**Heavy-lift folding hexacopter: product brief**

**Who needs it and why**
- Survey, rescue and site-supply firms buy from our catalogue. They carry loads to places without a road and drop them without landing.
- Two people bring the aircraft in a van, unfold it, fly and pack up.

**What it is**
- An electric six-rotor cargo drone that folds for transport, with a steerable camera and a remote cargo release.

**Flight**
- Payload 25 kg. The release must hold 30 kg and open under that load.
- Hover with 25 kg for about 19 minutes, down to a 10 % battery reserve.
- No more than 3.05 m across the turning propellers.

**Transport and handling**
- Folded: at most 1.35 m wide and 1.05 m tall, standing on its own legs.
- At most 40 kg with battery, without payload.
- Folding and battery changes without tools.

**Load and camera**
- The load hangs from a steel ring of 8 mm bar.
- A load 400 mm tall and 380 mm wide must stand between the legs.
- The camera looks from straight down to 20° above level, and 130° to each side.

**Environment and safety**
- Outdoors, in dust and light rain, −20 to 40 °C.
- Firm landings at full load.
- The pilot can stop the motors by radio. Ground crew can cut and isolate the supply by hand, with everything closed.

**Volume and cost**
- 100 a year.
- A premium product. Payload and dependability come before price, but tooling must suit the volume.

**Shop and suppliers**
- We have machining, fitting, bonding and electronics assembly in house. Regular suppliers do castings, forgings, sheet work, extrusions, plastics and rubber, composites, printing, heat treatment, coatings and circuit boards.

The designer's answer:

**What the air asks for**

I start with a mass budget. The parts with the battery come to 37.8 kg, and the leads, mostly copper, to about 1.5 kg more. That makes 39.3 kg for the aircraft and 64.3 kg at take-off with 25 kg of load. Each rotor then lifts 64.3 × 9.81 / 6 = 105 N in hover. For control and gusts I want twice that, so 210 N a rotor is the load case for blades, arms and joints.

The footprint limits the propeller. On a hexagon, neighbouring rotors stand as far apart as each stands from the centre, so the span is three diameters plus two tip gaps. Forty-inch propellers with 15 mm gaps need 3 × 1,016 + 30 = 3,078 mm, which is too much. Thirty-six inches gives 2,772 mm. A 32-inch propeller would be handier, but hover power goes up as the diameter goes down. At 36 inches, momentum theory gives 850 W a rotor; at 60 % overall that is 8.5 kW for six. A 51.8 V, 58 Ah pack holds 3,004 Wh, and 90 % of it lasts 2,704 / 8,500 = 0.318 h, or 19 minutes. With 32 inches it would be 17. A 50 Ah pack in a smaller cage would save 1.9 kg, but at 8.13 kW it would last 2,331 / 8,130 = 0.287 h, which is 17 minutes too.

The motors drive directly, without a gearbox to wear or grease. With about 1,310 W at each shaft, hover needs 4.4 N·m if the propeller turns at 2,830 rpm and 5.9 N·m if only at 2,130; the motor is rated at 6. Twice the thrust takes twice the torque, 11.7 N·m at worst, which is over the peak of 11, so the torque has to be measured. The 96 x 18 mm stator sits in a 104 mm bell on two 6001 bearings. The bell's steel ring is shrunk onto an aluminium cap with 0.08 mm of interference. Cooling by 40 °C takes about 0.05 mm of it, so it still grips at −20 °C if both diameters' tolerances together stay under 0.03 mm.

**Where the arm folds, and which way**

With the arms straight the aircraft is two metres wide even with its blades folded, so the arms must fold. Folded upward, the lamp at the end of each would stand over 1.2 m high. Folded sideways, each motor would land on its neighbour's hinge: the hinges are 457 mm apart and the rotor is 472 mm out from its own. So they fold down, with the pin 457 mm from the centre and 695 mm above the ground. The outer arm reaches 541 mm past the pin and hangs 154 mm clear of the floor. A hinge at 300 mm would pack narrower, but its arm would need 698 mm and touch the ground.

The pin lies at the bottom of the joint, so lift presses the faces above it together. At full thrust the moment is 210 N × 0.472 m = 99 N·m. Over roughly 30 mm from pin to pressed face that is 3.3 kN, or 58 MPa in double shear on the 6 mm pin. A plain sliding sleeve could lock it, but 0.2 mm of play over 46 mm of length becomes 2 mm at the rotor. I use a union nut instead: five turns on an M50 x 1.5 thread draw the two halves tight by hand; unscrewed, the collar slides back along the arm, captive. Fork, tongue and collar are turned and milled from 7075 and hard anodised.

The leads cross 18 mm above the pin, so folding asks for 18 × π/2 = 28 mm of slack. A coil in the outer tube gives it.

**Arms and centre**

The arm tube is 40 mm across with a 1.5 mm wall. At the outer face of its clamp, 140 mm from the centre, full thrust bends it with 210 × 0.789 = 166 N·m. The section modulus is 1,683 mm³, so it sees 99 MPa, where 6061-T6 yields at 276. The fork's screw holes see 66 MPa, or about 200 with their notch. Carbon tubes would save about 1 kg over six arms, worth half a minute of hover. I take aluminium: it costs less, and it carries the heat of the radio and the regulator out into the arms.

Two 3 mm plates of 7075, laser cut and 46 mm apart, hold six slit clamps. Two dowels aim each clamp, because the tips pass at 14.8 mm. With the canopy and the avionics tray off, an arm slides out after two clamp screws and one pin screw are undone, and its plug parts as it goes. Two of the arms also carry antenna leads, which must be unplugged first.

**Blades that fold and still hold**

At 4,000 rpm a blade of about 111 g, with its middle 177 mm out, pulls with 0.111 × 0.177 × 419² = 3.4 kN. Nylon alone would creep round a pivot under that, so each blade is moulded over a 7075 core. The hardened 12 mm pivot bush, clamped at both ends, shears at 3,440 / (2 × 82) = 21 MPa. Six hundred blades of each hand a year pay for moulds, and only a mould gives the twist cheaply every time.

**Under the belly**

The battery weighs 13.3 kg and sits in a cage of laser-cut sheet beneath the plates. It slides in from the rear on two runners and is held by a strap and a door with two thumb screws. Its button and plug are worked through a window in that door.

The release hangs under the cage floor on the rotors' centre, so a drop doesn't tip the aircraft. A 6 mm hardened bolt crosses a 10 mm throat. Taken on the safe side as a 20 mm span with 300 N in its middle, it bends at 1,500 / 21.2 = 71 MPa. Shut, the crank lies at dead centre and needs no current. If the bolt drags with 250 N, the 7.5 mm crank needs 1.9 N·m; the servo is rated at 2 and stalls at 6.

The legs set the room for the load: 451 mm under the release, and 437 mm between the struts at a height of 400 mm. I take a firm landing as 3 g, which puts 473 N on each of four struts splayed by 21°. If the skids slide freely, the strut bends at its clip with 473 × sin 21° × 0.492 = 83 N·m, or 207 MPa in a 20.6 x 1.5 mm tube of 7075. Clips to the cage floor keep the legs from spreading. Without them the lever would run up to the plates and the stress to about 300 MPa.

The camera hangs ahead of the cage on four silicone dampers. Its pan axis stands 117 mm from the cage. In a level view a front strut then lies 178 mm to the side of the axis and 178 mm behind it, at 135°; with the axis 40 mm further back, the strut would block the view from about 125°. The aircraft's centre of mass lies about 7 mm ahead of the rotors' centre, for which each of the two front rotors lifts 39.3 × 9.81 × 0.007 / (4 × 0.805) = 0.8 N more. The 28 g camera sits about 20 mm ahead of the tilt axis, so holding it level takes 0.028 × 9.81 × 0.02 = 0.006 N·m against 0.04 rated. Pan turns about an upright axis; with the aircraft tipped by 20°, some 0.2 kg at 16 mm asks for 0.2 × 9.81 × 0.016 × sin 20° = 0.011 N·m against 0.06.

**Making, building, mending**

At a hundred aircraft a year, flat parts are laser cut. Parts needed six to an aircraft with true bores are turned or milled, some from extrusions. One-off plastic shapes such as the yoke are printed in nylon powder, and the two body covers are vacuum formed on simple tools. Motors, pods and arms are built on the bench. On the lower plate go the board and clamps, then the arms, then the upper plate. Cover, cage, legs, avionics and canopy follow, and last the matched blade pairs and the battery.

**Check against the brief**

- Payload 25 kg: to be tested. Hover takes up to 5.9 of the motor's 6 N·m, and twice the thrust up to 11.7 N·m, over the peak of 11. The torque has to be measured; if it is that high, the blades need a flatter pitch. Hook load 30 kg: met at 71 MPa, where even annealed 420 steel bears 345; opening under it is to be tested, since the servo has only 6 % in hand at its rated torque.
- Hover: 19 minutes at the budgeted mass, to be tested.
- Span 2,772 mm of 3,050: met. The price is the tip gap. Misaligned neighbours may take 3.5 mm and full thrust an estimated 4.2 mm, so every gap is checked at assembly.
- Folded 1.19 m wide over the blade bolts, 942 mm tall over the antennas: met, for 1.35 m and 1,050 mm.
- Mass under 40 kg: not shown yet. The budget gives 39.3 kg, with 0.7 kg in hand, but the leads are estimated, so the first aircraft has to be weighed. If it is over, carbon tubes save 1 kg.
- Load space, 451 mm tall and 437 wide for 400 and 380, and ring, 8 mm bar in a 10 mm throat: met.
- Camera 90° down and 25° up: met. 130° to each side: met in a level view, missed when looking further down. It turns 150°, and the strut's edge reaches the line of sight at about 132°, though the strut is in the picture before that. From about 10° below level the strut, which leans outward, crosses the line of sight at 130° too, and the steeper the view, the further forward it crosses: its foot, 375 mm to the side of the pan axis and 178 mm behind it, stands at 115°, in a view about 50° down. This stays open: the buyer must be asked whether a level view is enough; if not, the legs have to swing up in flight. The camera's bracket reaches far forward and can shake, so the steadiness of the picture is to be tested.
- Folding and battery change without tools: met. Nothing brakes the arm, though. If dropped, it hits its stop with an estimated 19 kN on the hinge eye, to be tested, and can crush a hand. A damper has no room, since the collar slides over the joint. So each collar is laser marked, twice round the smooth band beside its flange and in 3 mm letters: TWO PEOPLE: HOLD POD UNTIL ARM HANGS. One person holds the pod while the other unscrews, and until the arm hangs. A marking stops no fall, so the hazard remains until the arm gets a lowering strap, or a brake clear of the collar.
- Rain, dust, cold and heat: to be tested. The motors are vented, and a cold pack must be warmed before the controller will arm; without a heater aboard, it needs a heated case. At 40 °C thin air adds 4 % to hover power, so motor heat and hover time must be measured there.
- Firm landing: to be tested. Touching down on one skid doubles the strut's stress to about 415 MPa, where 7075-T6 yields at 503. If landings pass 3.5 g, the struts need a thicker wall.
- Stop by radio, cut-off by button, isolation by plug: met.
- Full speed on all six draws about 480 A of the pack's 500 A, which it bears for ten seconds only. The flight controller has to hold that limit.
- Cost: not costed. Whether the tooling suits 100 a year has to be worked out from quotes before release.

design.py (build123d, millimetres) builds the pieces and their assembly, and ends with product, the parts list, where each made piece names the folder of its shop programs. Its other words: bodies: what moves as one, the first standing still; joins: how the copies of a body hold; joints: a tree, each at 0 in the pose drawn; stops: copies that meet at the end of a range; loops: pins that close a linkage; couples: gears, screws, belts and cables; cables: drawn only; order: each copy with the way it comes from, and how far; show: about six seconds of the product at work; along: threaded on before the wire is fixed; carries: the load of its use; yearly: how many are made in a year; spec: the ratings, loads, sizes and flows of such a product; drives: what moves each axis; tools: tool points with their payload; balances: it walks, flies, swims or balances. Part 1 of 4:

FILE: design.py
"""Heavy-lift hexacopter with folding arms, folding 36 inch propellers, a camera gimbal and a cargo release."""

import math
from functools import cache
from typing import NamedTuple

from build123d import *


INCH = 25.4
UP, DOWN = (0, 0, 1), (0, 0, -1)
EAST, WEST = (1, 0, 0), (-1, 0, 0)
AFT, FORE = (0, 1, 0), (0, -1, 0)
SIDES = (1, -1)
PITCH = {2.5: 0.45, 3: 0.5, 4: 0.7, 5: 0.8, 6: 1.0}  # ISO metric coarse
CLEAR = {2.2: 2.5, 2.5: 2.9, 3: 3.4, 4: 4.5, 5: 5.5, 6: 6.6}  # clearance holes, ISO 273 medium
PLATE, PANEL, THICK_PLATE = 3.04, 1.9, 6.35  # stock gauges
PRINT_PLAY, GLUE_PLAY, DOWEL_PRESS, LEAD_IN = 0.3, 0.1, 0.02, 0.5


class Bore(NamedTuple):
    """A drilled hole. With a thread's length, d is the thread's size; ream marks a reamed hole, lead_in is the chamfer at its mouth."""

    at: tuple
    along: tuple
    d: float
    depth: float
    thread: float = 0
    ream: bool = False
    lead_in: float = 0


def tapped(at, along, size, thread, blind=True):
    return Bore(at, along, size, thread + 3 * PITCH[size] * blind, thread)


def corners(x, y):
    return [(x, y), (-x, y), (-x, -y), (x, -y)]


def polar(radius, angle):
    return radius * math.cos(math.radians(angle)), radius * math.sin(math.radians(angle))


def turned_by(point, angle):
    return tuple(Vector(*point).rotate(Axis.Z, angle))[:2]


def chamfered(radius, ends):
    """The outside of a tube with a lead-in at each end; points are (radius, place along the axis)."""
    return [(radius - LEAD_IN, ends[0]), (radius, ends[0] + LEAD_IN), (radius, ends[1] - LEAD_IN), (radius - LEAD_IN, ends[1])]


# ---------------------------------------------------------------- Rotor layout
SPAN = 2772
PROP_D = 914
MOTOR_R = (SPAN - PROP_D) / 2
ARM_Z = 707
ARM_ANGLES = range(0, 360, 60)
ARMS = range(len(ARM_ANGLES))
PROP_SKEW = (5, -5, 2, 1, -2, 1)
ANTENNA_ARMS = (4, 5)

# ---------------------------------------------------------------- Arm tubes
TUBE_D, TUBE_WALL = 40, 1.5
TUBE_R = TUBE_D / 2  # turned to size, h9
SOCKET_R = TUBE_R + 0.08  # room for the adhesive
TUBE_START = 66
PIN_HOLE = 3.1  # takes the tip of an M3 screw
RADIALS = (UP, AFT, FORE)
BUSH_BORE, BUSH_WALL, BUSH_L = (26, 12), 1.5, 6  # lines the leads' way in both halves of the fold and in the pod; the arm's plug passes it
WAY_STEP = 0.5  # behind a bush, the metal stands so far back from its bore
# Two like halves are screwed shut on the arm's leads. They bear on the tube's end, so the fold's pull ends there, and they back the plug, which cannot leave its socket
ARM_LEAD_D, THROTTLE_D, GRIP_SQUEEZE = 6, 3, 0.1
GRIP_X, GRIP_R, GRIP_SPIGOT_R = (TUBE_START - 10, TUBE_START + 15), TUBE_R - 0.5, TUBE_R - TUBE_WALL - PRINT_PLAY  # it passes the root clamp's bore
GRIP_T, GRIP_WALL, GRIP_SCREW, GRIP_SEAT = 8, 2, (TUBE_START - 5, 13), 5
GRIP_POCKETS = [(GRIP_SCREW[0], 6, 18), (TUBE_START + 3, 5, 30), (TUBE_START + 10, 5, 30)]  # x, length, width; the three walls beyond the first squeeze the leads
TAPPING_D, TAPPING_L, TAPPING_PILOT = 2.9, 13, 2.4

# ---------------------------------------------------------------- Centre frame
BODY_CORNERS = [(156, 51), (121.5, 120.5), (37, 174)]  # a quarter of the twelve-sided outline
CLAMP_W, CLAMP_H, CLAMP_T, CLAMP_SLIT, CLAMP_SLEEVE_R, CLAMP_BORE_R = 61, 23, 12, 2, 22.5, TUBE_R + 0.04
CLAMP_AT = (76, 134)  # its two flanges; the sleeve between them carries the shear from plate to plate
CLAMP_X, CLAMP_WAIST = ((CLAMP_AT[0] - side * CLAMP_T / 2, CLAMP_AT[1] + side * CLAMP_T / 2) for side in SIDES)
CLAMP_INSIDE = [(CLAMP_BORE_R + 0.6, CLAMP_X[1]), (CLAMP_BORE_R, CLAMP_X[1] - 0.6), (CLAMP_BORE_R, CLAMP_X[0])]
CLAMP_BOLT_Y = 25.5
DECK_LOW, DECK_HIGH = ARM_Z - CLAMP_H, ARM_Z + CLAMP_H  # the inner faces of the two plates
PLATE_INSET = 10
SLIT_BOLTS, SOLID_BOLTS = ([turned_by((x, side * CLAMP_BOLT_Y), angle) for angle in ARM_ANGLES for x in CLAMP_AT] for side in SIDES)
CLAMP_BOLTS = SLIT_BOLTS + SOLID_BOLTS
CLOCK_SCREWS = [polar(CLAMP_AT[0], angle) for angle in ARM_ANGLES]
CLAMP_JAW = CLAMP_H - CLAMP_SLIT / 2
CLAMP_BORES = [*(bore for x in CLAMP_AT for bore in (Bore((x, CLAMP_BOLT_Y, CLAMP_H), DOWN, CLEAR[5], CLAMP_JAW), tapped((x, CLAMP_BOLT_Y, -CLAMP_H), UP, 5, CLAMP_JAW, False),
                                                     tapped((x, -CLAMP_BOLT_Y, CLAMP_H), DOWN, 5, 10.5), tapped((x, -CLAMP_BOLT_Y, -CLAMP_H), UP, 5, 10.5))),
               tapped((CLAMP_AT[0], 0, CLAMP_H), DOWN, 3, 3.2, False)]
# Two dowels aim each clamp. With fork and tongue bonded in a jig, a motor stands within 2 mm of its place: two neighbours that lean together take 3.5 mm
# of the 14.8 between their tips, and full thrust 4.2 more
AIM_D, AIM_L, AIM_Y, AIM_DEPTH, TIP_GAP_LEAST = 4, 8, -17, 5, 11
CLAMP_DOWELS = [Bore((x, AIM_Y, -CLAMP_H), UP, AIM_D - DOWEL_PRESS, AIM_DEPTH + 1.5, ream=True) for x in CLAMP_AT]
PLATE_DOWELS = [Bore((*turned_by((x, AIM_Y), angle), PLATE), DOWN, AIM_D + 0.03, PLATE, ream=True) for angle in ARM_ANGLES for x in CLAMP_AT]
HATCH_D, EDGING_WALL = 112, 1.5  # a rubber edging keeps the leads off the hatch's edge
WINDOW_Y, WINDOW_D = 104, 30
PLUS_LEADS = [(8, 9), (17, -6)]
BATTERY_LEADS = [(side * x, y) for side in SIDES for x, y in PLUS_LEADS]
DATA_LEAD, DATA_LEAD_D = (-25, 10), 3  # the battery's CAN lead
BELLY_WINDOW, BELLY_WINDOW_R, BELLY_WINDOW_Y, FOAM_SQUEEZE = (66, 36), 5, 3, 0.5  # the battery's plug passes it with its leads on; slit foam closes it
SADDLE_SCREWS = [(0, WINDOW_Y + side * 6) for side in SIDES]
# The hole that a grommet sits in, and its bore. Grommets are slit, and go round their leads once the plugs have passed the bare hole
WIDE_GROMMET, SMALL_GROMMET, FLOOR_GROMMET = (14, 11), (11, 4), (6.4, 4)
NOSE_WAY, SHELF_WAY, SERVO_WAY = (0, -154), (0, -157), (0, -110)
UPPER_REACH, UPPER_HALF = 146, 140  # the upper plate ends short of the fairings, and of the canopy's blocks
STANDOFF_H, BOARD_POST_H = 12, 16
BOARD_POSTS = [polar(48, angle) for angle in (30, 150, 210, 330)]
TRAY_POSTS = [*corners(72, 46), (34, 104), (-34, -104), *corners(32, 55.5)]  # the last four stand at the autopilot's corners

# ---------------------------------------------------------------- Canopy and lower cover
SKIRT_Z = 690
SKIRT_DRAFT, LIP_W, LIP_H = 3, 2.5, 5
CANOPY_WALL, CANOPY_TOP = 2, 800
WING_TOP, WING_R_ACROSS, WING_R_ALONG = 788, 417, 603  # the crowned roof beside the spine
SPINE_FLAT, SPINE_EDGE, SPINE_FOOT, SPINE_STEP = 32, 78, 91, 22
EAVES_R, RIDGE_R, FACET_R = 4, 5, 12
SPINE_DECK = (84, 792, 2)  # where the deck ends: y, height, fall of the side facets
SPINE_NOSE = (182, 763, 9)
ARM_NOTCH_W, ARM_NOTCH_TOP = 69, ARM_Z + 32
COVER_WALL, COVER_INSET, COVER_EDGE_R = 2.4, 6, 4
COVER_TOP = SKIRT_Z - 0.8
COVER_Z = DECK_LOW - PLATE - COVER_WALL
COVER_NOTCH_Z = DECK_LOW - 0.5
HEAD_WAY_D = 11
CANOPY_SCREWS = corners(24, 158)
BLOCK_W, BLOCK_H, BLOCK_BACK = 16, 22, 6
INSERT_D, INSERT_L = 4, 6

# ---------------------------------------------------------------- Root fairing
# x, half width, top, bottom, fullness of the section (2 is round)
FAIRING_ROWS = [(148, 33.5, 31, -22.8, 6), (158, 33, 30.5, -22.7, 5.8), (168, 31.5, 29, -22.6, 5.2), (178, 28.2, 26.3, -22.4, 4.4),
                (188, 25.4, 24.2, -22.25, 3.7), (198, 23.7, 23, -22.1, 3.1), (208, 22.8, 22.4, -21.95, 2.7), (218, 22.3, 22, -21.8, 2.4),
                (228, 21.9, 21.75, -21.65, 2.2), (238, 21.6, 21.55, -21.5, 2.05), (248, 21.35, 21.35, -21.35, 2)]
FAIRING_WALL = 1.3

# ---------------------------------------------------------------- Fold joint: x runs outward from the seat
FOLD_R = 457
# The eye's 5 mm wall and the mitre, 14 mm from the pin, bear an arm that slips from the hand and falls onto its stop
PIN_D, PIN_L, PIN_Z, KNUCKLE_R = 6, 26, -12, 8
TONGUE_W, LUG_PLAY, KNUCKLE_FOOT = 13, 0.1, PIN_Z - KNUCKLE_R
RELIEF, RELIEF_TOP, RELIEF_R, CHEEK_Z = KNUCKLE_R + 0.3, -1, 2.6, PIN_Z + 3.5
WAY_Z, WAY_SEAT = 9, BUSH_L + 0.3  # the leads lie 18 above the pin, so they bend at three diameters
HEAD_R, SLEEVE_R, RING_R, NECK_R, SOCKET_FLOOR = 24, 22, 23.5, 21.1, 14
# The collar is a union nut: it screws onto the fork, and its lip draws the tongue's shoulder toward the seat
THREAD_R, THREAD_PITCH, THREAD_X, THREAD_RELIEF, SHOULDER_X = 25, 1.5, (-19.5, -11.5), 3, 14  # M50 x 1.5
NUT_X = (THREAD_X[0] + 0.5, THREAD_X[1])  # the collar's thread has travel left when the lip bears
FORK_END, TONGUE_END, RING_L = -61, 76, 12
NECK_END = TONGUE_END + RING_L  # the tongue runs on under the stop ring, whose screws pin it to the tube
FORK_WINDOW, TONGUE_WINDOW, WINDOW_FLOOR = (-38, 14, 10), (51, 32, 12), 18  # one on each side: x, length, height
COLLAR_X, FLANGE_L, FLANGE_R, COLLAR_R, COLLAR_PLAY, LIP_R = (-27, 19), 12, 30, 28, 0.1, SLEEVE_R + 0.2
SEAL_GROOVE, SEAL_BORE, SEAL_CORD, SEAL_SQUEEZE = 2.65, 47, 2, 0.11  # the O-ring lies in the relief of the fork's thread
SEAL_X, MOUTH_R = THREAD_X[0] - SEAL_GROOVE, SEAL_BORE / 2 + SEAL_CORD * (1 - SEAL_SQUEEZE)
FORK_OUTSIDE = [(RING_R - 0.5, FORK_END), (RING_R, FORK_END + 0.5), (RING_R, FORK_END + RING_L), (SLEEVE_R, FORK_END + RING_L), (SLEEVE_R, COLLAR_X[0]),
                (THREAD_R, COLLAR_X[0]), (THREAD_R, SEAL_X), (SEAL_BORE / 2, SEAL_X), (SEAL_BORE / 2, THREAD_X[0]), (THREAD_R, THREAD_X[0]),
                (THREAD_R, THREAD_X[1] - 1), (HEAD_R, THREAD_X[1]), (HEAD_R, KNUCKLE_R)]
FORK_INSIDE = [(SOCKET_R + LEAD_IN, FORK_END), (SOCKET_R, FORK_END + LEAD_IN), (SOCKET_R, -SOCKET_FLOOR), (0, -SOCKET_FLOOR), (0, KNUCKLE_R)]
TONGUE_OUTSIDE = [(NECK_R - 0.3, NECK_END), (NECK_R, NECK_END - 0.3), (NECK_R, TONGUE_END), (SLEEVE_R, TONGUE_END), (SLEEVE_R, SHOULDER_X),
                  (HEAD_R - 0.3, SHOULDER_X), (HEAD_R, SHOULDER_X - 0.3), (HEAD_R, -KNUCKLE_R)]
TONGUE_INSIDE = [(SOCKET_R + 0.3, NECK_END), (SOCKET_R, NECK_END - 0.3), (SOCKET_R, SOCKET_FLOOR), (0, SOCKET_FLOOR), (0, -KNUCKLE_R)]
COLLAR_OUTSIDE = [(FLANGE_R - 1, COLLAR_X[0]), (FLANGE_R, COLLAR_X[0] + 1), (FLANGE_R, COLLAR_X[0] + FLANGE_L), (COLLAR_R, COLLAR_X[0] + FLANGE_L),
                  (COLLAR_R, COLLAR_X[1] - 5), (COLLAR_R - 2.5, COLLAR_X[1])]
COLLAR_INSIDE = [(MOUTH_R + LEAD_IN, COLLAR_X[0]), (MOUTH_R, COLLAR_X[0] + 1.5), (MOUTH_R, NUT_X[0]), (THREAD_R, NUT_X[0]), (THREAD_R, NUT_X[1]),
                 (THREAD_R + 0.05, NUT_X[1]), (THREAD_R + 0.05, NUT_X[1] + THREAD_RELIEF), (HEAD_R + COLLAR_PLAY, NUT_X[1] + THREAD_RELIEF),
                 (HEAD_R + COLLAR_PLAY, SHOULDER_X), (LIP_R + 0.3, SHOULDER_X), (LIP_R, SHOULDER_X + 0.3), (LIP_R, COLLAR_X[1])]
FLUTES, FLUTE_D, FLUTE_DEPTH, NOTCH_DEPTH = 12, 9 / 16 * INCH, 1.1, 1.8
FLUTE_X = (-10, 10)  # the flutes' ends are square
COLLAR_TRAVEL = TONGUE_END - COLLAR_X[1]
STOP_OUTSIDE = [(RING_R - 0.5, RING_L), (RING_R, RING_L - 0.5), (RING_R, 0)]
STOP_INSIDE = [(NECK_R + 0.04, RING_L), (NECK_R + 0.04, 0.4), (NECK_R + 0.44, 0)]


def radial_bores(x, radius, d, depth, thread=0, ways=RADIALS):
    return [Bore((x, radius * way[1], radius * way[2]), (0, -way[1], -way[2]), d, depth, thread) for way in ways]


FORK_SCREWS = radial_bores(FORK_END + RING_L / 2, RING_R, 3, 4, 4)
STOP_SCREWS = radial_bores(RING_L / 2, RING_R, 3, 3, 3)
NECK_HOLES = radial_bores(TONGUE_END + RING_L / 2, NECK_R, PIN_HOLE, 2)
FORK_PIN = Bore((0, -PIN_L / 2 - RELIEF_R, PIN_Z), AFT, PIN_D + 0.03, PIN_L + 2 * RELIEF_R, ream=True)
TONGUE_PIN = Bore((0, -TONGUE_W / 2, PIN_Z), AFT, PIN_D + 0.07, TONGUE_W, ream=True)

# ---------------------------------------------------------------- Pod: x from the rotor's axis, z from the tube's
TUBE_END, LEAD_WAY_X = 26, 34  # the leads leave by the tube's end and rise ahead of it, so all pinch screws bear on closed tube
POD_X, POD_R, POD_BORE_R = (-46, 45), 24, TUBE_R + 0.05
POD_INSIDE = [(POD_BORE_R + 1, POD_X[0]), (POD_BORE_R, POD_X[0] + 1), (POD_BORE_R, POD_X[1])]
SADDLE_W, SADDLE_Z = 40, 23
GAP_X, GAP_W, GAP_Y = (-22, 22), 8, 14  # two gaps in each side part the clamp into three bands
LUG_W, LUG_X, LUG_Z, FOOT_W, FOOT_Z, SLIT = 16, (-22, 31), -33, 22, -36, 2
FOOT_NOTCH_X, FOOT_NOTCH_W = (-6, 15), 11
PINCH_X, PINCH_Z = (-12, 16), -28
HEEL_END, HEEL_Z, HEEL_SCREW_X = -33, -32, -39.5  # a short lug that pinches the mouth
POD_CLOCK_X, LAMP_SCREW_X = -35, 39
CASE_SCREWS = [(x, side * 16.5) for x in (-36, 12) for side in SIDES]
POD_BORES = [*(tapped((x, y, SADDLE_Z), DOWN, 3, 6) for x, y in CASE_SCREWS),
             *(bore for x, side, size in (*((x, 1, 4) for x in PINCH_X), (HEEL_SCREW_X, -1, 3))
               for bore in (Bore((x, side * LUG_W / 2, PINCH_Z), (0, -side, 0), CLEAR[size], LUG_W / 2), tapped((x, -side * LUG_W / 2, PINCH_Z), (0, side, 0), size, LUG_W / 2, False))),
             *radial_bores(LAMP_SCREW_X, POD_R, CLEAR[3], 4.5, ways=(AFT, FORE)), *radial_bores(POD_CLOCK_X, POD_R, 3, 4.5, 4.5, [AFT])]
INNER_TUBE_X, OUTER_TUBE_X = (TUBE_START, FOLD_R - SOCKET_FLOOR), (FOLD_R + SOCKET_FLOOR, MOTOR_R + TUBE_END)
INNER_TUBE_BORES = [*radial_bores(FOLD_R + FORK_END + RING_L / 2, TUBE_R, PIN_HOLE, 2), *radial_bores(CLAMP_AT[0], TUBE_R, PIN_HOLE, 2, ways=[UP])]
OUTER_TUBE_BORES = [*radial_bores(FOLD_R + TONGUE_END + RING_L / 2, TUBE_R, PIN_HOLE, 2), *radial_bores(MOTOR_R + POD_CLOCK_X, TUBE_R, PIN_HOLE, 2, ways=[AFT])]
CASE_X, CASE_W, CASE_H, CASE_R = (-79, 45), 57, 21, 4
CASE_WALL, CASE_FLOOR, CASE_CHAMFER, POCKET_R = 2.5, 3, 9, 5
CASE_MID, CASE_L = sum(CASE_X) / 2, CASE_X[1] - CASE_X[0]
CASE_GROOVES, CASE_GROOVE_W, CASE_GROOVE_DEPTH = (5.5, 10.5, 15.5), 2, 0.5
EARTH_SCREW = Bore((CASE_X[0], -10, 6), EAST, CLEAR[3], CASE_WALL)  # bonds the speed controller to its case
LID_T = 4
LID_Z, MOTOR_Z = SADDLE_Z + CASE_H, SADDLE_Z + CASE_H + LID_T
LID_REAR, LID_FRONT = ([(x, side * (CASE_W / 2 - CASE_R)) for side in SIDES] for x in (CASE_X[0] + CASE_R, GAP_X[1]))  # the front pair goes in through the clamp's gaps
CASE_BORES = [*(Bore((x, y, CASE_FLOOR), DOWN, CLEAR[3], CASE_FLOOR) for x, y in CASE_SCREWS),
              *(Bore((x, y, CASE_H), DOWN, CLEAR[3], CASE_H) for x, y in LID_FRONT), *(tapped((x, y, CASE_H), DOWN, 3, 7) for x, y in LID_REAR)]
BASE_SCREWS = corners(15, 15)
PILOT_D, PILOT_H = 34, 1.5
HUMP_X, HUMP_L, HUMP_W, HUMP_H, HUMP_WALL, HUMP_DRAFT = -69.5, 18, 42, 11, 1.8, 3
HUMP_SCREWS, HUMP_EAR_W, HUMP_EAR_T = [(-57, side * 17) for side in SIDES], 7, 2
# The phase leads run from the stator through a seal to a plug under the cap; it enters the controller's socket as the lid goes down
PHASE_X, PHASE_PITCH, PHASE_D, PHASE_WAY_W, PHASE_WAY_X = -45, 6, 4, 22, -35
PHASE_SEAL_X, PHASE_SEAL_H = (-63, -53), 6.5
PHASE_PLUG, PHASE_NOSE, PHASE_NOSE_R = (12, 24, HUMP_H - HUMP_WALL), (9, 21, 12), 2.5
LID_BORES = [*(Bore((x, y, LID_T), DOWN, CLEAR[4], LID_T) for x, y in BASE_SCREWS),
             *(Bore((x, y, LID_T), DOWN, CLEAR[3], LID_T) for x, y in LID_REAR), *(tapped((x, y, LID_T), DOWN, 3, LID_T, False) for x, y in LID_FRONT + HUMP_SCREWS)]
ESC_BOARD_Z = 29.5

# ---------------------------------------------------------------- Motor: z from the lid
MOTOR_D, YOKE_BORE = 104, 101
STATOR_D, STATOR_BORE, STATOR_Z, STATOR_H, END_TURN, SLOTS = 96, 60, 10, 18, 3.5, 36
MAGNETS, MAGNET_Z, MAGNET_H, AIR_GAP = 42, 9, 20, 0.5
SHAFT_D, BEARING_D, BEARING_W, BEARING_Z = 12, 28, 8, (6, 23)  # two 6001 bearings
BASE_TOP, SEAT_R, SLIDING_SEAT_R = BEARING_Z[1] + BEARING_W, BEARING_D / 2 - 0.01, BEARING_D / 2 + 0.01  # the lower seat is N7 and takes the lift, the upper G6
PRELOAD_SPRING = (22.5, 27.5, 0, 2)  # under the upper bearing's outer ring, which slides
LAND_Z = (BEARING_Z[0] + BEARING_W, BEARING_Z[1] - PRELOAD_SPRING[3])
GUARD_R, GUARD_Z, FOOT_R, SHOULDER_R, LAND_R = 50, (3, 4.5), 28, 33, 12
BASE_OUTSIDE = [(STATOR_BORE / 2 - 0.5, BASE_TOP), (STATOR_BORE / 2 - 0.02, BASE_TOP - 0.5), (STATOR_BORE / 2 - 0.02, STATOR_Z), (SHOULDER_R, STATOR_Z),
                (SHOULDER_R, GUARD_Z[1]), (GUARD_R, GUARD_Z[1]), (GUARD_R, GUARD_Z[0]), (FOOT_R, GUARD_Z[0]), (FOOT_R, 0),
                (PILOT_D / 2 - 0.04, 0), (PILOT_D / 2 - 0.04, 0.5 - PILOT_H), (PILOT_D / 2 - 0.34, 0.2 - PILOT_H)]
BASE_INSIDE = [(SLIDING_SEAT_R + 0.4, BASE_TOP), (SLIDING_SEAT_R, BASE_TOP - 0.4), (SLIDING_SEAT_R, LAND_Z[1]), (LAND_R, LAND_Z[1]),
               (LAND_R, LAND_Z[0]), (SEAT_R, LAND_Z[0]), (SEAT_R, 0.6 - PILOT_H), (SEAT_R + 0.4, 0.2 - PILOT_H)]
BASE_THREADS = [tapped((x, y, 0), UP, 4, 7.5) for x, y in BASE_SCREWS]
BASE_WELLS = [Bore((*polar(22, angle), BASE_TOP), DOWN, 11, 26) for angle in range(0, 360, 90)]
BASE_VENTS = [Bore((*polar(41, angle), GUARD_Z[1]), DOWN, 11, GUARD_Z[1] - GUARD_Z[0]) for angle in range(-150, 151, 30)]
YOKE_Z, CAP_Z, CAP_TOP = (5, 33), 29.3, 43
VENTS, VENT_Z, VENT_TOP, VENT_D, VENT_R = 18, 33.8, 37, 16, 54.3  # they lie above the spigot, which stays a whole ring
YOKE_OUTSIDE = [(MOTOR_D / 2, YOKE_Z[1]), (MOTOR_D / 2, YOKE_Z[0])]
YOKE_INSIDE = [(YOKE_BORE / 2 + 0.3, YOKE_Z[1]), (YOKE_BORE / 2, YOKE_Z[1] - 0.3), (YOKE_BORE / 2, YOKE_Z[0])]
SPIGOT_R, SKIRT_R = YOKE_BORE / 2 + 0.04, 48.5  # shrunk into the ring with retaining compound; still tight at -20 degrees
CAP_OUTSIDE = [(SPIGOT_R - 0.4, CAP_Z), (SPIGOT_R, CAP_Z + 0.4), (SPIGOT_R, YOKE_Z[1]), (MOTOR_D / 2, YOKE_Z[1]), (MOTOR_D / 2, VENT_TOP + 1),
               (MOTOR_D / 2 - 1.5, VENT_TOP + 2.5), (20, CAP_TOP)]
CAP_INSIDE = [(SKIRT_R, CAP_Z), (SKIRT_R, VENT_TOP), (SHAFT_D / 2 + 0.4, VENT_TOP), (SHAFT_D / 2, VENT_TOP + 0.4), (SHAFT_D / 2, CAP_TOP)]
# The bell is balanced in two planes with epoxy putty, in this groove and on the ring's bare lip under the magnets; G6.3 at 4,000 rpm leaves 4 g mm in each
PUTTY_R, PUTTY_W, PUTTY_DEPTH = 42, 3 / 16 * INCH, 1
HUB_SCREWS = corners(10, 10)
CAP_BORES = [Bore((x, y, VENT_TOP), UP, CLEAR[4], CAP_TOP - VENT_TOP) for x, y in HUB_SCREWS]
SHAFT_END, SHAFT_FLANGE_R, SHAFT_FLANGE_Z, ABUTMENT_R, SHAFT_PILOT = BEARING_Z[0] + 0.3, 18.5, 32, 8, 3
SHAFT_OUTSIDE = [(SHAFT_D / 2 - 0.5, SHAFT_END), (SHAFT_D / 2, SHAFT_END + 0.5), (SHAFT_D / 2, BASE_TOP), (ABUTMENT_R, BASE_TOP), (ABUTMENT_R, SHAFT_FLANGE_Z),
                 (SHAFT_FLANGE_R, SHAFT_FLANGE_Z), (SHAFT_FLANGE_R, VENT_TOP), (SHAFT_D / 2 - 0.02, VENT_TOP),
                 (SHAFT_D / 2 - 0.02, CAP_TOP + SHAFT_PILOT - 0.5), (SHAFT_D / 2 - 0.5, CAP_TOP + SHAFT_PILOT)]
SHAFT_THREAD = tapped((0, 0, SHAFT_END), UP, 5, 9.5)
SHAFT_BORES = [tapped((x, y, VENT_TOP), DOWN, 4, VENT_TOP - SHAFT_FLANGE_Z, False) for x, y in HUB_SCREWS]
SPACER_L, RETAINER_T = BEARING_Z[1] - BEARING_Z[0] - BEARING_W, 2
SPACER_OUTSIDE, SPACER_INSIDE = ([(r, SPACER_L), (r, 0)] for r in (ABUTMENT_R, SHAFT_D / 2 + 0.05))
RETAINER_OUTSIDE, RETAINER_INSIDE = ([(r, RETAINER_T), (r, 0)] for r in (ABUTMENT_R, CLEAR[5] / 2))

# ---------------------------------------------------------------- Propeller: z from the motor's cap
PIVOT_X, PIVOT_D = 35, 12
HUB_W, HUB_T, HUB_BOSS_D, HUB_BOSS_H, HUB_BLOCK = 30, 5, 26, 9.5, (26, 12)
EYE_D, EYE_T, SHIM_D, SHIM_T = 32, 12, 26, 1
# The blade is moulded over a metal core, a sleeve with a keyed tang, which takes its pull at 4,000 rpm to the bush
CORE_SLEEVE_D, CORE_T, CORE_R, CORE_LEAN = 17, 2.5, 12, 4
CORE_ROUNDS = [(0, CORE_R), (45, 10.5), (70, 7)]  # x and radius of the arcs of the tang's outline
CORE_TAPER_X, CORE_END_X, CORE_END_T = 30, sum(CORE_ROUNDS[-1]), 1  # the tang fills the thick neck, and thins from below to end in the wide blade
CORE_PIVOT = Bore((0, 0, -EYE_T / 2), UP, PIVOT_D + 0.1, EYE_T, ream=True, lead_in=0.3)
CORE_KEYS = [Bore((x, 0, CORE_T / 2), DOWN, 5.5, CORE_T) for x in (16, 30, 44, 58)]
CORE_REST = Bore((*turned_by((52, 10), CORE_LEAN), 0.75), DOWN, 4, EYE_T)  # under the blade: left by the mould's stepped pin, which carries and aims the tang by its edge
SPRING_GAP, BUSH_SEAT = 0.7, 1.2  # a wave spring sets each blade's friction; the bolt clamps plate, bush and hub solid
SHIM_Z = (HUB_BOSS_H + SPRING_GAP, HUB_BOSS_H + SPRING_GAP + SHIM_T + EYE_T)
SPRING_R, SPRING_WALL, SPRING_H, SPRING_GROOVE = 9.5, 2, 1.6, 3 / 32 * INCH
SPRING_Z = SHIM_Z[0] - SPRING_H
BLADE_Z, STRAP_Z = SHIM_Z[1] - EYE_T / 2, SHIM_Z[1] + SHIM_T
PIVOT_L, PIVOT_R = STRAP_Z - HUB_BOSS_H + 2 * BUSH_SEAT, PIVOT_D / 2 - 0.02
PIVOT_OUTSIDE, PIVOT_INSIDE = [(PIVOT_R - 0.2, PIVOT_L), (PIVOT_R, PIVOT_L - 0.2), (PIVOT_R, 0)], [(3.1, PIVOT_L), (3.1, 0)]
STRAP_T, STRAP_WAIST, STRAP_WINDOW, STRAP_RECESS, STRAP_BLEND = 5, 16, (38, 7), 2, 8
HUB_BORES = [*(Bore((x, y, HUB_T), DOWN, CLEAR[4], HUB_T) for x, y in HUB_SCREWS), *(tapped((side * PIVOT_X, 0, HUB_BOSS_H), DOWN, 6, HUB_BOSS_H, False) for side in SIDES)]
STRAP_BORES = [Bore((side * PIVOT_X, 0, STRAP_T), DOWN, CLEAR[6], STRAP_T) for side in SIDES]
HUB_SEATS, STRAP_SEATS = ([Bore((side * PIVOT_X, 0, z), along, PIVOT_D, BUSH_SEAT) for side in SIDES] for z, along in ((HUB_BOSS_H, DOWN), (0, UP)))
# radius, leading edge y and z, trailing edge y and z, thickness, how far the section has become an aerofoil
BLADE_ROWS = [(35, 14, 0, -14, 0, 11, 0), (45, 14, 0, -14, 0, 10.8, 0), (56, 14.5, 0, -15, 0, 10.5, 0.1), (70, 17, 1.5, -20, -2.5, 10, 0.5),
              (85, 21, 3, -28, -6.5, 8, 0.85), (102, 23.5, 3.5, -34.5, -10, 6.7, 1), (122, 25.5, 5.5, -38.5, -10.5, 5.9, 1), (145, 26, 6, -39.5, -11, 5.4, 1),
              (175, 24, 5.5, -36.5, -10, 5.3, 1), (215, 21, 4.5, -31, -7.5, 5.2, 1), (260, 18.5, 3, -26.5, -6, 5, 1), (310, 16, 1.5, -23, -5.5, 4.7, 1),
              (360, 14, -0.5, -19.5, -6, 4.2, 1), (400, 12, -2.5, -17, -6.5, 3.6, 1), (428, 9.5, -4.5, -15, -7.5, 2.9, 1), (445, 6, -5.5, -13.5, -8, 2.3, 1),
              (453, 2, -6.5, -12, -8.3, 1.8, 1), (PROP_D / 2, -3, -7.2, -10, -8.4, 1.3, 1)]
BLADE_LAND, BLADE_CAMBER = 0.9, 0.045
NECK_SHAPE = [(0, 0), (0.04, 1.05), (0.14, 1.07), (0.86, 1.07), (0.96, 1.05), (1, 0)]  # control points: share of the chord, share of the thickness
FOIL_SHAPE = [(0, 0), (0.02, 1.15), (0.18, 1.5), (0.48, 0.85), (0.78, 0.35), (1, 0)]  # thickest near the leading edge, against flutter
BLADE_FOLD = (-120, 120)
BLADE_MATCH = 5  # g mm: a rotor's two blades are paired so closely by their moment about the shaft, which leaves 0.9 N at full speed

# ---------------------------------------------------------------- Lamp: x from the rotor's axis
LENS_R, LENS_X, LENS_SHOULDER, LENS_TIP, LENS_BORE_R = 23, 47, 54, 69, 20.2
LENS_TAB_W, LENS_TAB_Z, LENS_WALL, LENS_RIB_Y = 23, -38, 2.4, 6
LENS_FLUTES, LENS_FLUTE_R, LENS_FLUTE_DEPTH = range(-30, 211, 30), 4, 0.6
HOLDER_X, HOLDER_FACE, HOLDER_CUP_R, HOLDER_R = 33, 51.5, 15, TUBE_R - 0.07  # its spigot slides into the clamp once that is pinched on the tube
HOLDER_NOTCH_X, HOLDER_NOTCH_W, HOLDER_NOTCH_Z, HOLDER_NOTCH_R = 41.5, 21, 10, 4  # the leads rise here
LAMP_SEAL_X, LAMP_GROOVE, LAMP_SEAL_BORE, LAMP_SEAL_CORD = 48.2, 2, 38, 1.5
HOLDER_OUTSIDE = [(HOLDER_R - LEAD_IN, HOLDER_X), (HOLDER_R, HOLDER_X + LEAD_IN), (HOLDER_R, POD_X[1]), (LENS_R, POD_X[1]), (LENS_R, LENS_X), (TUBE_R, LENS_X),
                  (TUBE_R, LAMP_SEAL_X), (LAMP_SEAL_BORE / 2, LAMP_SEAL_X), (LAMP_SEAL_BORE / 2, LAMP_SEAL_X + LAMP_GROOVE), (TUBE_R, LAMP_SEAL_X + LAMP_GROOVE),
                  (TUBE_R, HOLDER_FACE - 0.4), (TUBE_R - 0.4, HOLDER_FACE)]
HOLDER_INSIDE = [(HOLDER_CUP_R, HOLDER_X), (HOLDER_CUP_R, LENS_X), (5, LENS_X), (5, HOLDER_FACE)]
LAMP_SCREW_Z, LAMP_BOARD_D, BOARD_T, LAMP_PAD_Y = 11, 34, 1.6, 1  # a two-pin header on the board's back stands in the holder's bore
HOLDER_BORES = [*radial_bores(LAMP_SCREW_X, HOLDER_R, 3, 5.5, 5.5, (AFT, FORE)), *(Bore((HOLDER_FACE, 0, side * LAMP_SCREW_Z), WEST, CLEAR[2.2], HOLDER_FACE - LENS_X) for side in SIDES)]

# ---------------------------------------------------------------- Antenna clamps
ANTENNA_R = 315
BAND_L, BAND_R, BAND_GAP, EAR_Y, EAR_W, EAR_T, TOWER, TOWER_H = 30, 23.5, 0.5, 28.5, 11, 5, 22, 44
SMA_D, SMA_PITCH, SMA_HEX_H, SMA_STUB = 6.35, 0.706, 9, 5  # SMA, 1/4-36 UNS
SMA_TAIL, SMA_NUT_FLATS, SMA_NUT_H = 8, 8, 2
BLADE_ANTENNA_L, WHIP_DROP, WHIP_L = 182, 24, 115

# ---------------------------------------------------------------- Landing gear
GEAR_Y = -10  # legs and cage stand a little ahead of the rotors' centre
TRACK, SKID_L, STRUT_PITCH, SPLAY = 750, 700, 134, 21
LEG_D, LEG_WALL = 13 / 16 * INCH, 1.5
LEG_BORE = 20.8  # of the tees and clips
SLEEVE_D, SLEEVE_L, SLEEVE_EDGE, SLEEVE_BORE, SLEEVE_TIP_D, SLEEVE_TAPER = 42, 195, 4, 20, 37, 70
SKID_Z = SLEEVE_D / 2
STRUT_Y = (GEAR_Y - STRUT_PITCH / 2, GEAR_Y + STRUT_PITCH / 2)
STRUT_START, STRUT_END, STRUT_SCREW = LEG_D / 2, 745, 727  # along the strut, from the skid's axis
TEE_D, TEE_Y, TEE_H, TEE_WEB, TEE_SCREW, TEE_SLIT, TEE_PIN_Z = 26, (-19, 28), 42, 10, 19, 1.5, 36
TEE_EDGE_R, TEE_CORNER_R = 8, 5  # its sleeves are square with rounded edges
TEE_SOCKET = Bore((0, 0, TEE_H), DOWN, LEG_BORE, TEE_H, ream=True, lead_in=LEAD_IN)
TEE_PINS = [tapped((side * TEE_D / 2, 0, TEE_PIN_Z), (-side, 0, 0), 3, 3, False) for side in SIDES]
TEE_BORES = [Bore((0, TEE_Y[0], 0), AFT, LEG_BORE, TEE_Y[1] - TEE_Y[0], ream=True, lead_in=LEAD_IN), Bore((0, TEE_Y[1], 0), FORE, LEG_BORE, 1, ream=True, lead_in=LEAD_IN),
             TEE_SOCKET, Bore((TEE_WEB / 2, TEE_SCREW, TEE_SCREW), WEST, CLEAR[4], TEE_WEB), *TEE_PINS]
# The clip's z runs along the strut; its stem lies level
CLIP_D, CLIP_H, CLIP_W, CLIP_T, CLIP_STEM, CLIP_PIN, CLIP_BLEND = 27, 20, 12, 9, 34.5, 36, 4
CLIP_SLOT_W, CLIP_SLOT_X, CLIP_LEVEL = PLATE + 0.3, 9 - CLIP_PIN, Plane(Rot(0, SPLAY, 0))
CLIP_PINS = [tapped((0, side * CLIP_D / 2, CLIP_H / 2), (0, -side, 0), 3, 3.5, False) for side in SIDES]
CLIP_BORES = [Bore((0, 0, 0), UP, LEG_BORE, CLIP_H, ream=True, lead_in=LEAD_IN), *CLIP_PINS,
              Bore(CLIP_LEVEL.from_local_coords((-CLIP_PIN, 0, CLIP_T / 2)), -CLIP_LEVEL.z_dir, CLEAR[3], CLIP_T)]


def strut_x(z):
    """How far a strut's axis lies from the centre plane at that height."""
    return TRACK / 2 - (z - SKID_Z) * math.tan(math.radians(SPLAY))


# The leg bracket stands between the plates, its origin where the strut enters it
BRACKET_X, BRACKET_W, BRACKET_BACK, BRACKET_SPOT = strut_x(DECK_LOW), 27, 31, 15
BRACKET_LOW_SCREWS, BRACKET_TOP_SCREW = [(-24, side * 7.5) for side in SIDES], (4, 0)
BRACKET_ENTRY = (DECK_LOW - SKID_Z) / math.cos(math.radians(SPLAY))
BRACKET_BORES = [*(tapped((x, y, 0), UP, 4, 8) for x, y in BRACKET_LOW_SCREWS), tapped((*BRACKET_TOP_SCREW, 2 * CLAMP_H), DOWN, 4, 8)]
BRACKET_AXIS = Plane(Rot(0, -SPLAY, 0))
BRACKET_SOCKET = Bore(BRACKET_AXIS.z_dir * -10, BRACKET_AXIS.z_dir, LEG_D + 0.2, STRUT_END - BRACKET_ENTRY + 10)
BRACKET_STRUT_SCREW = tapped(BRACKET_AXIS.from_local_coords((BRACKET_SPOT, 0, STRUT_SCREW - BRACKET_ENTRY)), -BRACKET_AXIS.x_dir, 4, 5.5, False)
BRACKET_SPOTFACE = Bore(BRACKET_STRUT_SCREW.at, BRACKET_AXIS.x_dir, 9, 8)
LEGS = [(side, y) for side in SIDES for y in STRUT_Y]
LEG_LOW_SCREWS = [(side * (BRACKET_X + dx), y + dy) for side, y in LEGS for dx, dy in BRACKET_LOW_SCREWS]
LEG_TOP_SCREWS = [(side * (BRACKET_X + BRACKET_TOP_SCREW[0]), y) for side, y in LEGS]
STRUT_WAY_D = 25

CAGE_W, CAGE_L, CAGE_Z = 194, 256, 479
FLOOR_TOP = CAGE_Z + PLATE
RAIL_SPACER = (4.2, 8, 0, 3)  # the cage hangs on metal, clear of the lower cover
CAGE_TOP = DECK_LOW - PLATE - RAIL_SPACER[3]
CAGE_H = CAGE_TOP - FLOOR_TOP
RAIL = 3 / 8 * INCH
RAIL_X, RAIL_L = CAGE_W / 2 - PANEL - RAIL / 2, CAGE_L - PANEL
RAIL_Z = (RAIL / 2, CAGE_H - RAIL / 2)
RAIL_SIDE_Y, RAIL_TOP_Y, RAIL_FLOOR_Y = (-112, 0, 112), (-33 - GEAR_Y, 33 - GEAR_Y), (-96, -32, 32, 96)
RAIL_SCREWS = [(side * RAIL_X, GEAR_Y + y) for side in SIDES for y in RAIL_TOP_Y]
RAIL_FRONT = PANEL - CAGE_L / 2
RAIL_BORES = [*(tapped((RAIL / 2, y, 0), WEST, 3, RAIL, False) for y in RAIL_SIDE_Y), tapped((0, RAIL_FRONT, 0), AFT, 3, 7)]
TOP_RAIL_BORES, FLOOR_RAIL_BORES = (RAIL_BORES + [tapped((0, y, RAIL / 2), DOWN, 4, RAIL, False) for y in ys] for ys in (RAIL_TOP_Y, RAIL_FLOOR_Y))
SLOT_W, SLOT_PITCH, SLOT_L, SLOT_BRIDGE, SLOT_BAND = 7, 15.5, 44, 9, (13, 145)
FRONT_SLOTS_W, SIDE_SLOTS_W = 160, 226
LATCH_Y, LATCH_Z, CLINCH_D = 102, 98, 5.4
DOOR_H, DOOR_EAR, DOOR_BEND, DOOR_GAP = 190, 26, 2, 0.4
DOOR_STAND = 1.5  # it stands off the sides' ends, to clear its bends
DOOR_TABS, DOOR_TAB_W, DOOR_TAB_H = (50, -50), 24, 3
FLOOR_LIP = 7
LUG_ROOT, LUG_SADDLE, LUG_WAIST, LUG_TIP_W = 36, 114, 26, 12
CLIP_Z = CAGE_Z + PLATE / 2
CLIP_ALONG = (CLIP_Z - SKID_Z) / math.cos(math.radians(SPLAY))
STRUT_BORES = [Bore((LEG_D / 2, 0, STRUT_SCREW), WEST, 4.1, 2),
               *(Bore(Vector(0, 0, z + pin.at[2]) - Vector(pin.along) * LEG_D / 2, pin.along, PIN_HOLE, 2) for z, pins in ((0, TEE_PINS), (CLIP_ALONG, CLIP_PINS)) for pin in pins)]
LUG_HOLE_X = strut_x(CLIP_Z) - CLIP_PIN
BATTERY = (168, 244, 167)  # 3,004 Wh of semi-solid pouch cells in their case: 439 Wh/L and 225 Wh/kg
RUNNER, RUNNER_X = (20, 250, 4), 55  # the battery slides in on two smooth strips
PAD_L, PAD_W, PAD_T, PAD_Z = 60, 20, 6.35, 48  # one at each end of the battery, squeezed 1.1 in all
BATTERY_Z = FLOOR_TOP + RUNNER[2]
BATTERY_Y = GEAR_Y + (PANEL + DOOR_STAND) / 2
KEEPER, KEEPER_RAMP, KEEPER_Z = (40, 3 / 4 * INCH, 7 / 8 * INCH), (6, 2.5), BATTERY_Z + BATTERY[2] + 0.5  # the battery's nose slides under it
STRAP_Y, WEB_W, WEB_T = 106, 25, 1.2
# The battery's socket, button and handle are on its rear face; plug and button are worked through the shut door
OUTLET, OUTLET_Z, BATTERY_PLUG, BUTTON_X, BUTTON_D = (52, 14, 14), 80, (60, 40, 20), 47, 16
HANDLE, HANDLE_D = (110, 42, 38), 14
DOOR_WINDOW, DOOR_WINDOW_Z, DOOR_NOTCH = (124, 30), RUNNER[2] + OUTLET_Z, (58, 20)
MAIN_LEAD_D, LEAD_Z = 8, 663  # the main leads run aft over the battery
LEAD_SADDLE, LEAD_SADDLE_POST = (58, 22, 7), 12  # the saddle's bar, and the cap under it
FLOOR_WAY, FLOOR_KEYHOLE = (80, -131), (74, -117)  # the servo's plug passes the keyhole's wide end

SERVO_CLIP, SERVO_CLIP_Y, SERVO_LEAD_D = (12, 12, 8), -95, 3.5

# ---------------------------------------------------------------- Cargo release: z from the floor's underside
BOLT_D, BOLT_L, BOLT_Z, BOLT_TIP = 6, 50, -18, -9
BOLT_OUTSIDE = chamfered(BOLT_D / 2 - 0.015, (0, BOLT_L))  # ground to 6 e7, for bushes that close to 5.99 at the least
HOOK_GAP, HOOK_ROOF = 10, -6
RELEASE_X, RELEASE_W, RELEASE_H = (-18, 26), 20, 28
RELEASE_SCREWS = [(-12, 0), (19, 0)]
CRANK_R, CRANK_PIN_D, CRANK_PIN_L, CRANK_W, CRANK_Y, CRANK_X = 7.5, 5, 16, 12, -15.5, 40.5
CRANK_WASHER = (3.2, 9, 0, 0.8)  # ISO 7093, M3
SPLINE_TEETH, SPLINE_R, SPLINE_L, SPLINE_PLAY, SPLINE_SHOULDER_D = 25, (2.95, 2.7), 4, 0.02, 8  # the 25-tooth servo spline
SPOOL_R, SPOOL_NECK_R, SPOOL_CHEEK, SPOOL_GAP = 12, 4.5, 2.4, CRANK_PIN_D + 0.3
SPOOL_X, SPOOL_FILLET = CRANK_X - CRANK_R, 0.5
SPOOL_HALF = SPOOL_GAP / 2 + SPOOL_CHEEK
SPOOL_END = BOLT_TIP + BOLT_L
SPOOL_OUTSIDE = [(SPOOL_NECK_R, SPOOL_END), (SPOOL_NECK_R, SPOOL_X + SPOOL_HALF),
                 *((r, SPOOL_X + side * x) for side in SIDES for r, x in ((SPOOL_R, SPOOL_HALF), (SPOOL_R, SPOOL_GAP / 2), (SPOOL_NECK_R, SPOOL_GAP / 2))[::side])]
SPOOL_INSIDE = [((BOLT_D + GLUE_PLAY) / 2, x) for x in (SPOOL_END, SPOOL_X - SPOOL_HALF)]
BOLT_BUSH = (BOLT_D + 0.02, 8.03, 0, 10)  # ISO 3547, PTFE-lined, 6 x 8 x 10, in a bare H7 seat: one in the far cheek, two in the guide
BOLT_BUSH_X = (-HOOK_GAP / 2 - BOLT_BUSH[3], HOOK_GAP / 2, RELEASE_X[1] - BOLT_BUSH[3])
RELEASE_BORES = [Bore((RELEASE_X[1], 0, BOLT_Z), WEST, 8, RELEASE_X[1] - RELEASE_X[0], ream=True, lead_in=0.3), Bore((RELEASE_X[0], 0, BOLT_Z), EAST, 8, 1, ream=True, lead_in=0.3),
                 *(tapped((x, y, 0), DOWN, 5, 9) for x, y in RELEASE_SCREWS)]
SPLINE_ROOT = Bore((0, 0, THICK_PLATE), DOWN, 2 * SPLINE_R[1], THICK_PLATE)
CRANK_PIN_BORE = Bore((-CRANK_R, 0, THICK_PLATE), DOWN, CRANK_PIN_D - DOWEL_PRESS, THICK_PLATE, ream=True)
SERVO, SERVO_X, SERVO_HOLES = (40, 37, 20), CRANK_X + 10, corners(24, 5)  # standard servo, holes 48 x 10
SERVO_FRONT = CRANK_Y - THICK_PLATE - 3
SERVO_FLANGE_Y = SERVO_FRONT - 10
SERVO_BRACKET_W, SERVO_BRACKET_H, SERVO_BRACKET_PITCH = 58, 28, 49
SERVO_BRACKET_SCREWS = [(SERVO_X + side * SERVO_BRACKET_PITCH / 2, SERVO_FLANGE_Y - THICK_PLATE / 2) for side in SIDES]
SERVO_BRACKET_BORES = [*(tapped((x, BOLT_Z + z, 0), UP, 3, THICK_PLATE, False) for x, z in SERVO_HOLES),
                       *(tapped((side * SERVO_BRACKET_PITCH / 2, 0, THICK_PLATE / 2), FORE, 3, 6) for side in SIDES)]

# ---------------------------------------------------------------- Gimbal: x and y from the pan axis
PAN_Y, SHELF_Z = -255, 665  # so far forward that the struts leave a level view free to 130 degrees
SHELF_W, SHELF_EAR_X, SHELF_EAR_Y, SHELF_EAR_W = 70, 50, -41, 15
SHELF_ROOT = GEAR_Y - CAGE_L / 2 - PAN_Y
LEDGE, LEDGE_L = RAIL, 60
LEDGE_TOP_X, LEDGE_BACK_X = (25, -25), (14, -14)
LEDGE_BORES = [*(tapped((x, 0, LEDGE / 2), DOWN, 3, LEDGE, False) for x in LEDGE_TOP_X), *(tapped((x, LEDGE / 2, 0), FORE, 4, LEDGE, False) for x in LEDGE_BACK_X)]
PILLARS, PILLAR_H, RADAR_SCREWS = corners(20, 23.5), 45, corners(26, 16.5)
# The radar reaches forward between the pillars, so that its window lies at the shelf's front edge with no metal ahead of it
RADAR_FLANGE, RADAR_W, RADAR_H, RADAR_FACE = (60, 40, 7), 34, 16, SHELF_EAR_Y - SHELF_EAR_W / 2 - 1
DAMPERS, DAMPER_NECK, DAMPER_GAP = corners(28, 31), 5.5, 19
DAMPER_PLATE, DAMPER_PLATE_SCREWS = (80, 76, 13), corners(33.5, 12)
UPPER_DAMPER_Z = SHELF_Z - PILLAR_H - PANEL
LOWER_DAMPER_Z = UPPER_DAMPER_Z - DAMPER_GAP - PANEL
PAN_D, PAN_H, MOTOR_SCREW_R = 28, 14, 8
YOKE_TOP = LOWER_DAMPER_Z - PAN_H
BALL_Y, BALL_Z, BALL_R, BALL_FLAT, BALL_WALL = -16, -50, 35, 29.5, 2  # the ball's centre, from the yoke's top
YOKE_R, YOKE_HALF, YOKE_INNER, YOKE_BAND = 42.5, 38, 30, 26
YOKE_LEAN = math.degrees(math.atan2(BALL_Y, BALL_Z)) + 180
DUCT_W = 5
SERVICE_PLUG, SERVICE_PLUG_AT, SERVICE_PLUG_LEAN = (4.5, 9, 7), (-46, 6, LOWER_DAMPER_Z + 5), 30  # it hangs on its lead beside the damper plates
TILT_D, TILT_FACE, TILT_SPLIT = 24, 15, 25
CAMERA_D, CAMERA_FACE, CAMERA_BEZEL = 24, -31, 30
IDLER = (3, 10, 4)  # a 623 bearing
IDLER_SEAT_R, IDLER_LAND_R, BALL_CAP_L = IDLER[1] / 2 - 0.005, 4, 5.5
BALL_CAP_OUTSIDE = [((TILT_D - PRINT_PLAY) / 2, x - BALL_FLAT) for x in (0, BALL_CAP_L)]
BALL_CAP_INSIDE = [(r, x - BALL_FLAT) for r, x in ((IDLER_SEAT_R + 0.3, 0), (IDLER_SEAT_R, 0.3), (IDLER_SEAT_R, IDLER[2]), (IDLER_LAND_R, IDLER[2]), (IDLER_LAND_R, BALL_CAP_L))]

# ---------------------------------------------------------------- Electronics
PDB_D, PDB_T, PDB_Z = 108, 2, DECK_LOW + BOARD_POST_H  # the arms' plugs lie on the tubes' axes
FEED_PADS, SIGNAL_HEADER = [[(x + side * 1.7, -50) for side in SIDES] for x in (8.4, 0, -8.4)], (0, 46)  # plus and minus, for each regulator
SOCKET_X, PLUG_X, PLUG_W, PLUG_H, PLUG_PITCH = (24, 42), (42.5, GRIP_X[0]), 22, 10, 10.9  # XT120 with signal pins
ARM_LEADS = [(PLUG_PITCH / 2, ARM_LEAD_D), (-PLUG_PITCH / 2, ARM_LEAD_D), (0, THROTTLE_D)]  # plus, minus and throttle: y and diameter
SOCKET_PIN_X, SOCKET_HOLE, LEAD_HOLE = 30, 4.2, 6.2
TRAY, TRAY_T, TRAY_Z = (164, 290), 3, DECK_HIGH + PLATE + STANDOFF_H
TRAY_TOP = TRAY_Z + TRAY_T
TRAY_WAYS, TRAY_WAY, TRAY_NOTCH = [(0, side * 55) for side in SIDES], (30, 12), (90, 28)  # the ways begin inside the hatch, so the leads rise straight
AUTOPILOT, AUTOPILOT_PAD = (44.3, 94.5, 17.3), 3
# The radio and the regulator are screwed to the upper plate on thermal paste; their heat goes through the root clamps into the arms
SINK_Z, SINK_X, FOOT_L, FOOT_T = DECK_HIGH + PLATE, 110, 9, 3
RADIO, RADIO_AT = (36, 64, 16), (-SINK_X, 0)
REGULATOR, REGULATOR_AT = (36, 40, 16), (SINK_X, 0)
SINK_BORES = [tapped((x, side * (size[1] + FOOT_L) / 2, PLATE), DOWN, 3, PLATE, False) for size, (x, _) in ((RADIO, RADIO_AT), (REGULATOR, REGULATOR_AT)) for side in SIDES]
RTK, RTK_AT = (36, 36, 14), (48, 22)
SMALL_REGULATOR, SMALL_REGULATOR_AT, SERVO_REGULATOR_AT = (28, 28, 12), (-48, -22), (-58, -80)
GNSS_D, GNSS_H, GNSS_AT = 30, 16, [(side * 34, side * 128) for side in SIDES]  # two antennas, 265 apart, give the heading
FUSE_BOARD, FUSE_BOARD_AT, FUSE_BOARD_HOLES, FUSE_POST_H = (60, 44), (48, -86), corners(26, 18), 8
FUSE_BOARD_Z, FUSE_POSTS = TRAY_TOP + FUSE_POST_H, [(FUSE_BOARD_AT[0] + x, FUSE_BOARD_AT[1] + y) for x, y in FUSE_BOARD_HOLES]
FUSE_INLET, FUSE_SIGNALS, FUSE_OUTLETS = (12, 14), (-8, 15), [(x, -9) for x in (-16, 0, 16)]  # outlets: radar, gimbal, radio


# ================================================================ Features that many pieces share
FLOOR = (Align.CENTER, Align.CENTER, Align.MIN)
CUT = Mode.SUBTRACT


def rod(at, along, d, length, mode=Mode.ADD):
    with Locations(Plane(at, z_dir=along)):
        Cylinder(d / 2, length, align=FLOOR, mode=mode)


def slab(x, y, z, mode=Mode.ADD):
    """A box between three pairs of limits."""
    with Locations((sum(x) / 2, sum(y) / 2, sum(z) / 2)):
        Box(abs(x[1] - x[0]), abs(y[1] - y[0]), abs(z[1] - z[0]), mode=mode)


def both(half):
    return -half, half


def drill(bores):
    """Holes of one size are cut as one pattern."""
    for d, depth, thread in dict.fromkeys((bore.d, bore.depth, bore.thread) for bore in bores):
        with Locations(*(Plane(bore.at, z_dir=bore.along) for bore in bores if (bore.d, bore.depth, bore.thread) == (d, depth, thread))):
            if thread:
                Cylinder(d / 2, thread, align=FLOOR, mode=CUT)
            if depth > thread:
                Cylinder((d - (PITCH[d] if thread else 0)) / 2, depth, align=FLOOR, mode=CUT)
    for bore in bores:
        if bore.lead_in:
            with Locations(Plane(bore.at, z_dir=bore.along)):
                Cone(bore.d / 2 + bore.lead_in, bore.d / 2, bore.lead_in, align=FLOOR, mode=CUT)


def holes(points, d):
    with Locations(*points):
        Circle(d / 2, mode=CUT)


def half_section(outside, inside=None, axis=Axis.Z):
    """The sketch that a turned piece is revolved from; points are (radius, place along the axis)."""
    points = [*outside, *(inside or [(0, outside[0][1]), (0, outside[-1][1])])[::-1]]
    with BuildSketch(Plane.XZ) as sketch:
        Polygon(*(p if axis == Axis.Z else p[::-1] for p in points), align=None)
    return sketch.sketch


def hexagon(across_flats, z=0):
    with BuildSketch(Plane.XY.offset(z)) as sketch:
        RegularPolygon(across_flats / 2, 6, major_radius=False)
    return sketch.sketch


def rounded(width, length, radius, at=(0, 0, 0)):
    with BuildSketch(Plane(at)) as sketch:
        RectangleRounded(width, length, radius)
    return sketch.sketch


def tube_section(d, wall, plane):
    with BuildSketch(plane) as sketch:
        Circle(d / 2)
        Circle(d / 2 - wall, mode=CUT)
    return sketch.sketch


def lead_way(plane, grow=0):
    """The oblong bore of a lead bush, grown by so much all round."""
    with BuildSketch(plane) as sketch:
        SlotOverall(*(size + 2 * grow for size in BUSH_BORE))
    return sketch.sketch


def plain_tube(d, wall, ends, bores=(), axis=Axis.X):
    with BuildPart() as tube:
        revolve(half_section(chamfered(d / 2, ends), [(d / 2 - wall, end) for end in ends], axis), axis)
        drill(bores)
    return tube.part


# ================================================================ Centre body
def body_outline(inset, radius, z=0):
    quarter = BODY_CORNERS + [(-x, y) for x, y in BODY_CORNERS[::-1]]
    with BuildSketch(Plane.XY.offset(z)) as sketch:
        Polygon(*quarter, *((-x, -y) for x, y in quarter), align=None)
        if inset:
            offset(amount=-inset, kind=Kind.INTERSECTION)
        fillet(sketch.vertices(), radius)
    return sketch.sketch


def belly_window(z=0, grow=0):
    return rounded(*(size + 2 * grow for size in BELLY_WINDOW), BELLY_WINDOW_R + grow, (0, BELLY_WINDOW_Y, z))


BELLY_WAYS = [(NOSE_WAY, WIDE_GROMMET[0]), (SERVO_WAY, SMALL_GROMMET[0]), *((at, CLEAR[3]) for at in CANOPY_SCREWS + SADDLE_SCREWS)]
COVER_BORES = [Bore((*at, COVER_Z), UP, d, COVER_WALL) for at, d in [*BELLY_WAYS, *((at, HEAD_WAY_D) for at in CLAMP_BOLTS + LEG_LOW_SCREWS + BOARD_POSTS + RAIL_SCREWS)]]
STRUT_WAYS = [(side * strut_x(DECK_LOW - PLATE), y) for side, y in LEGS]
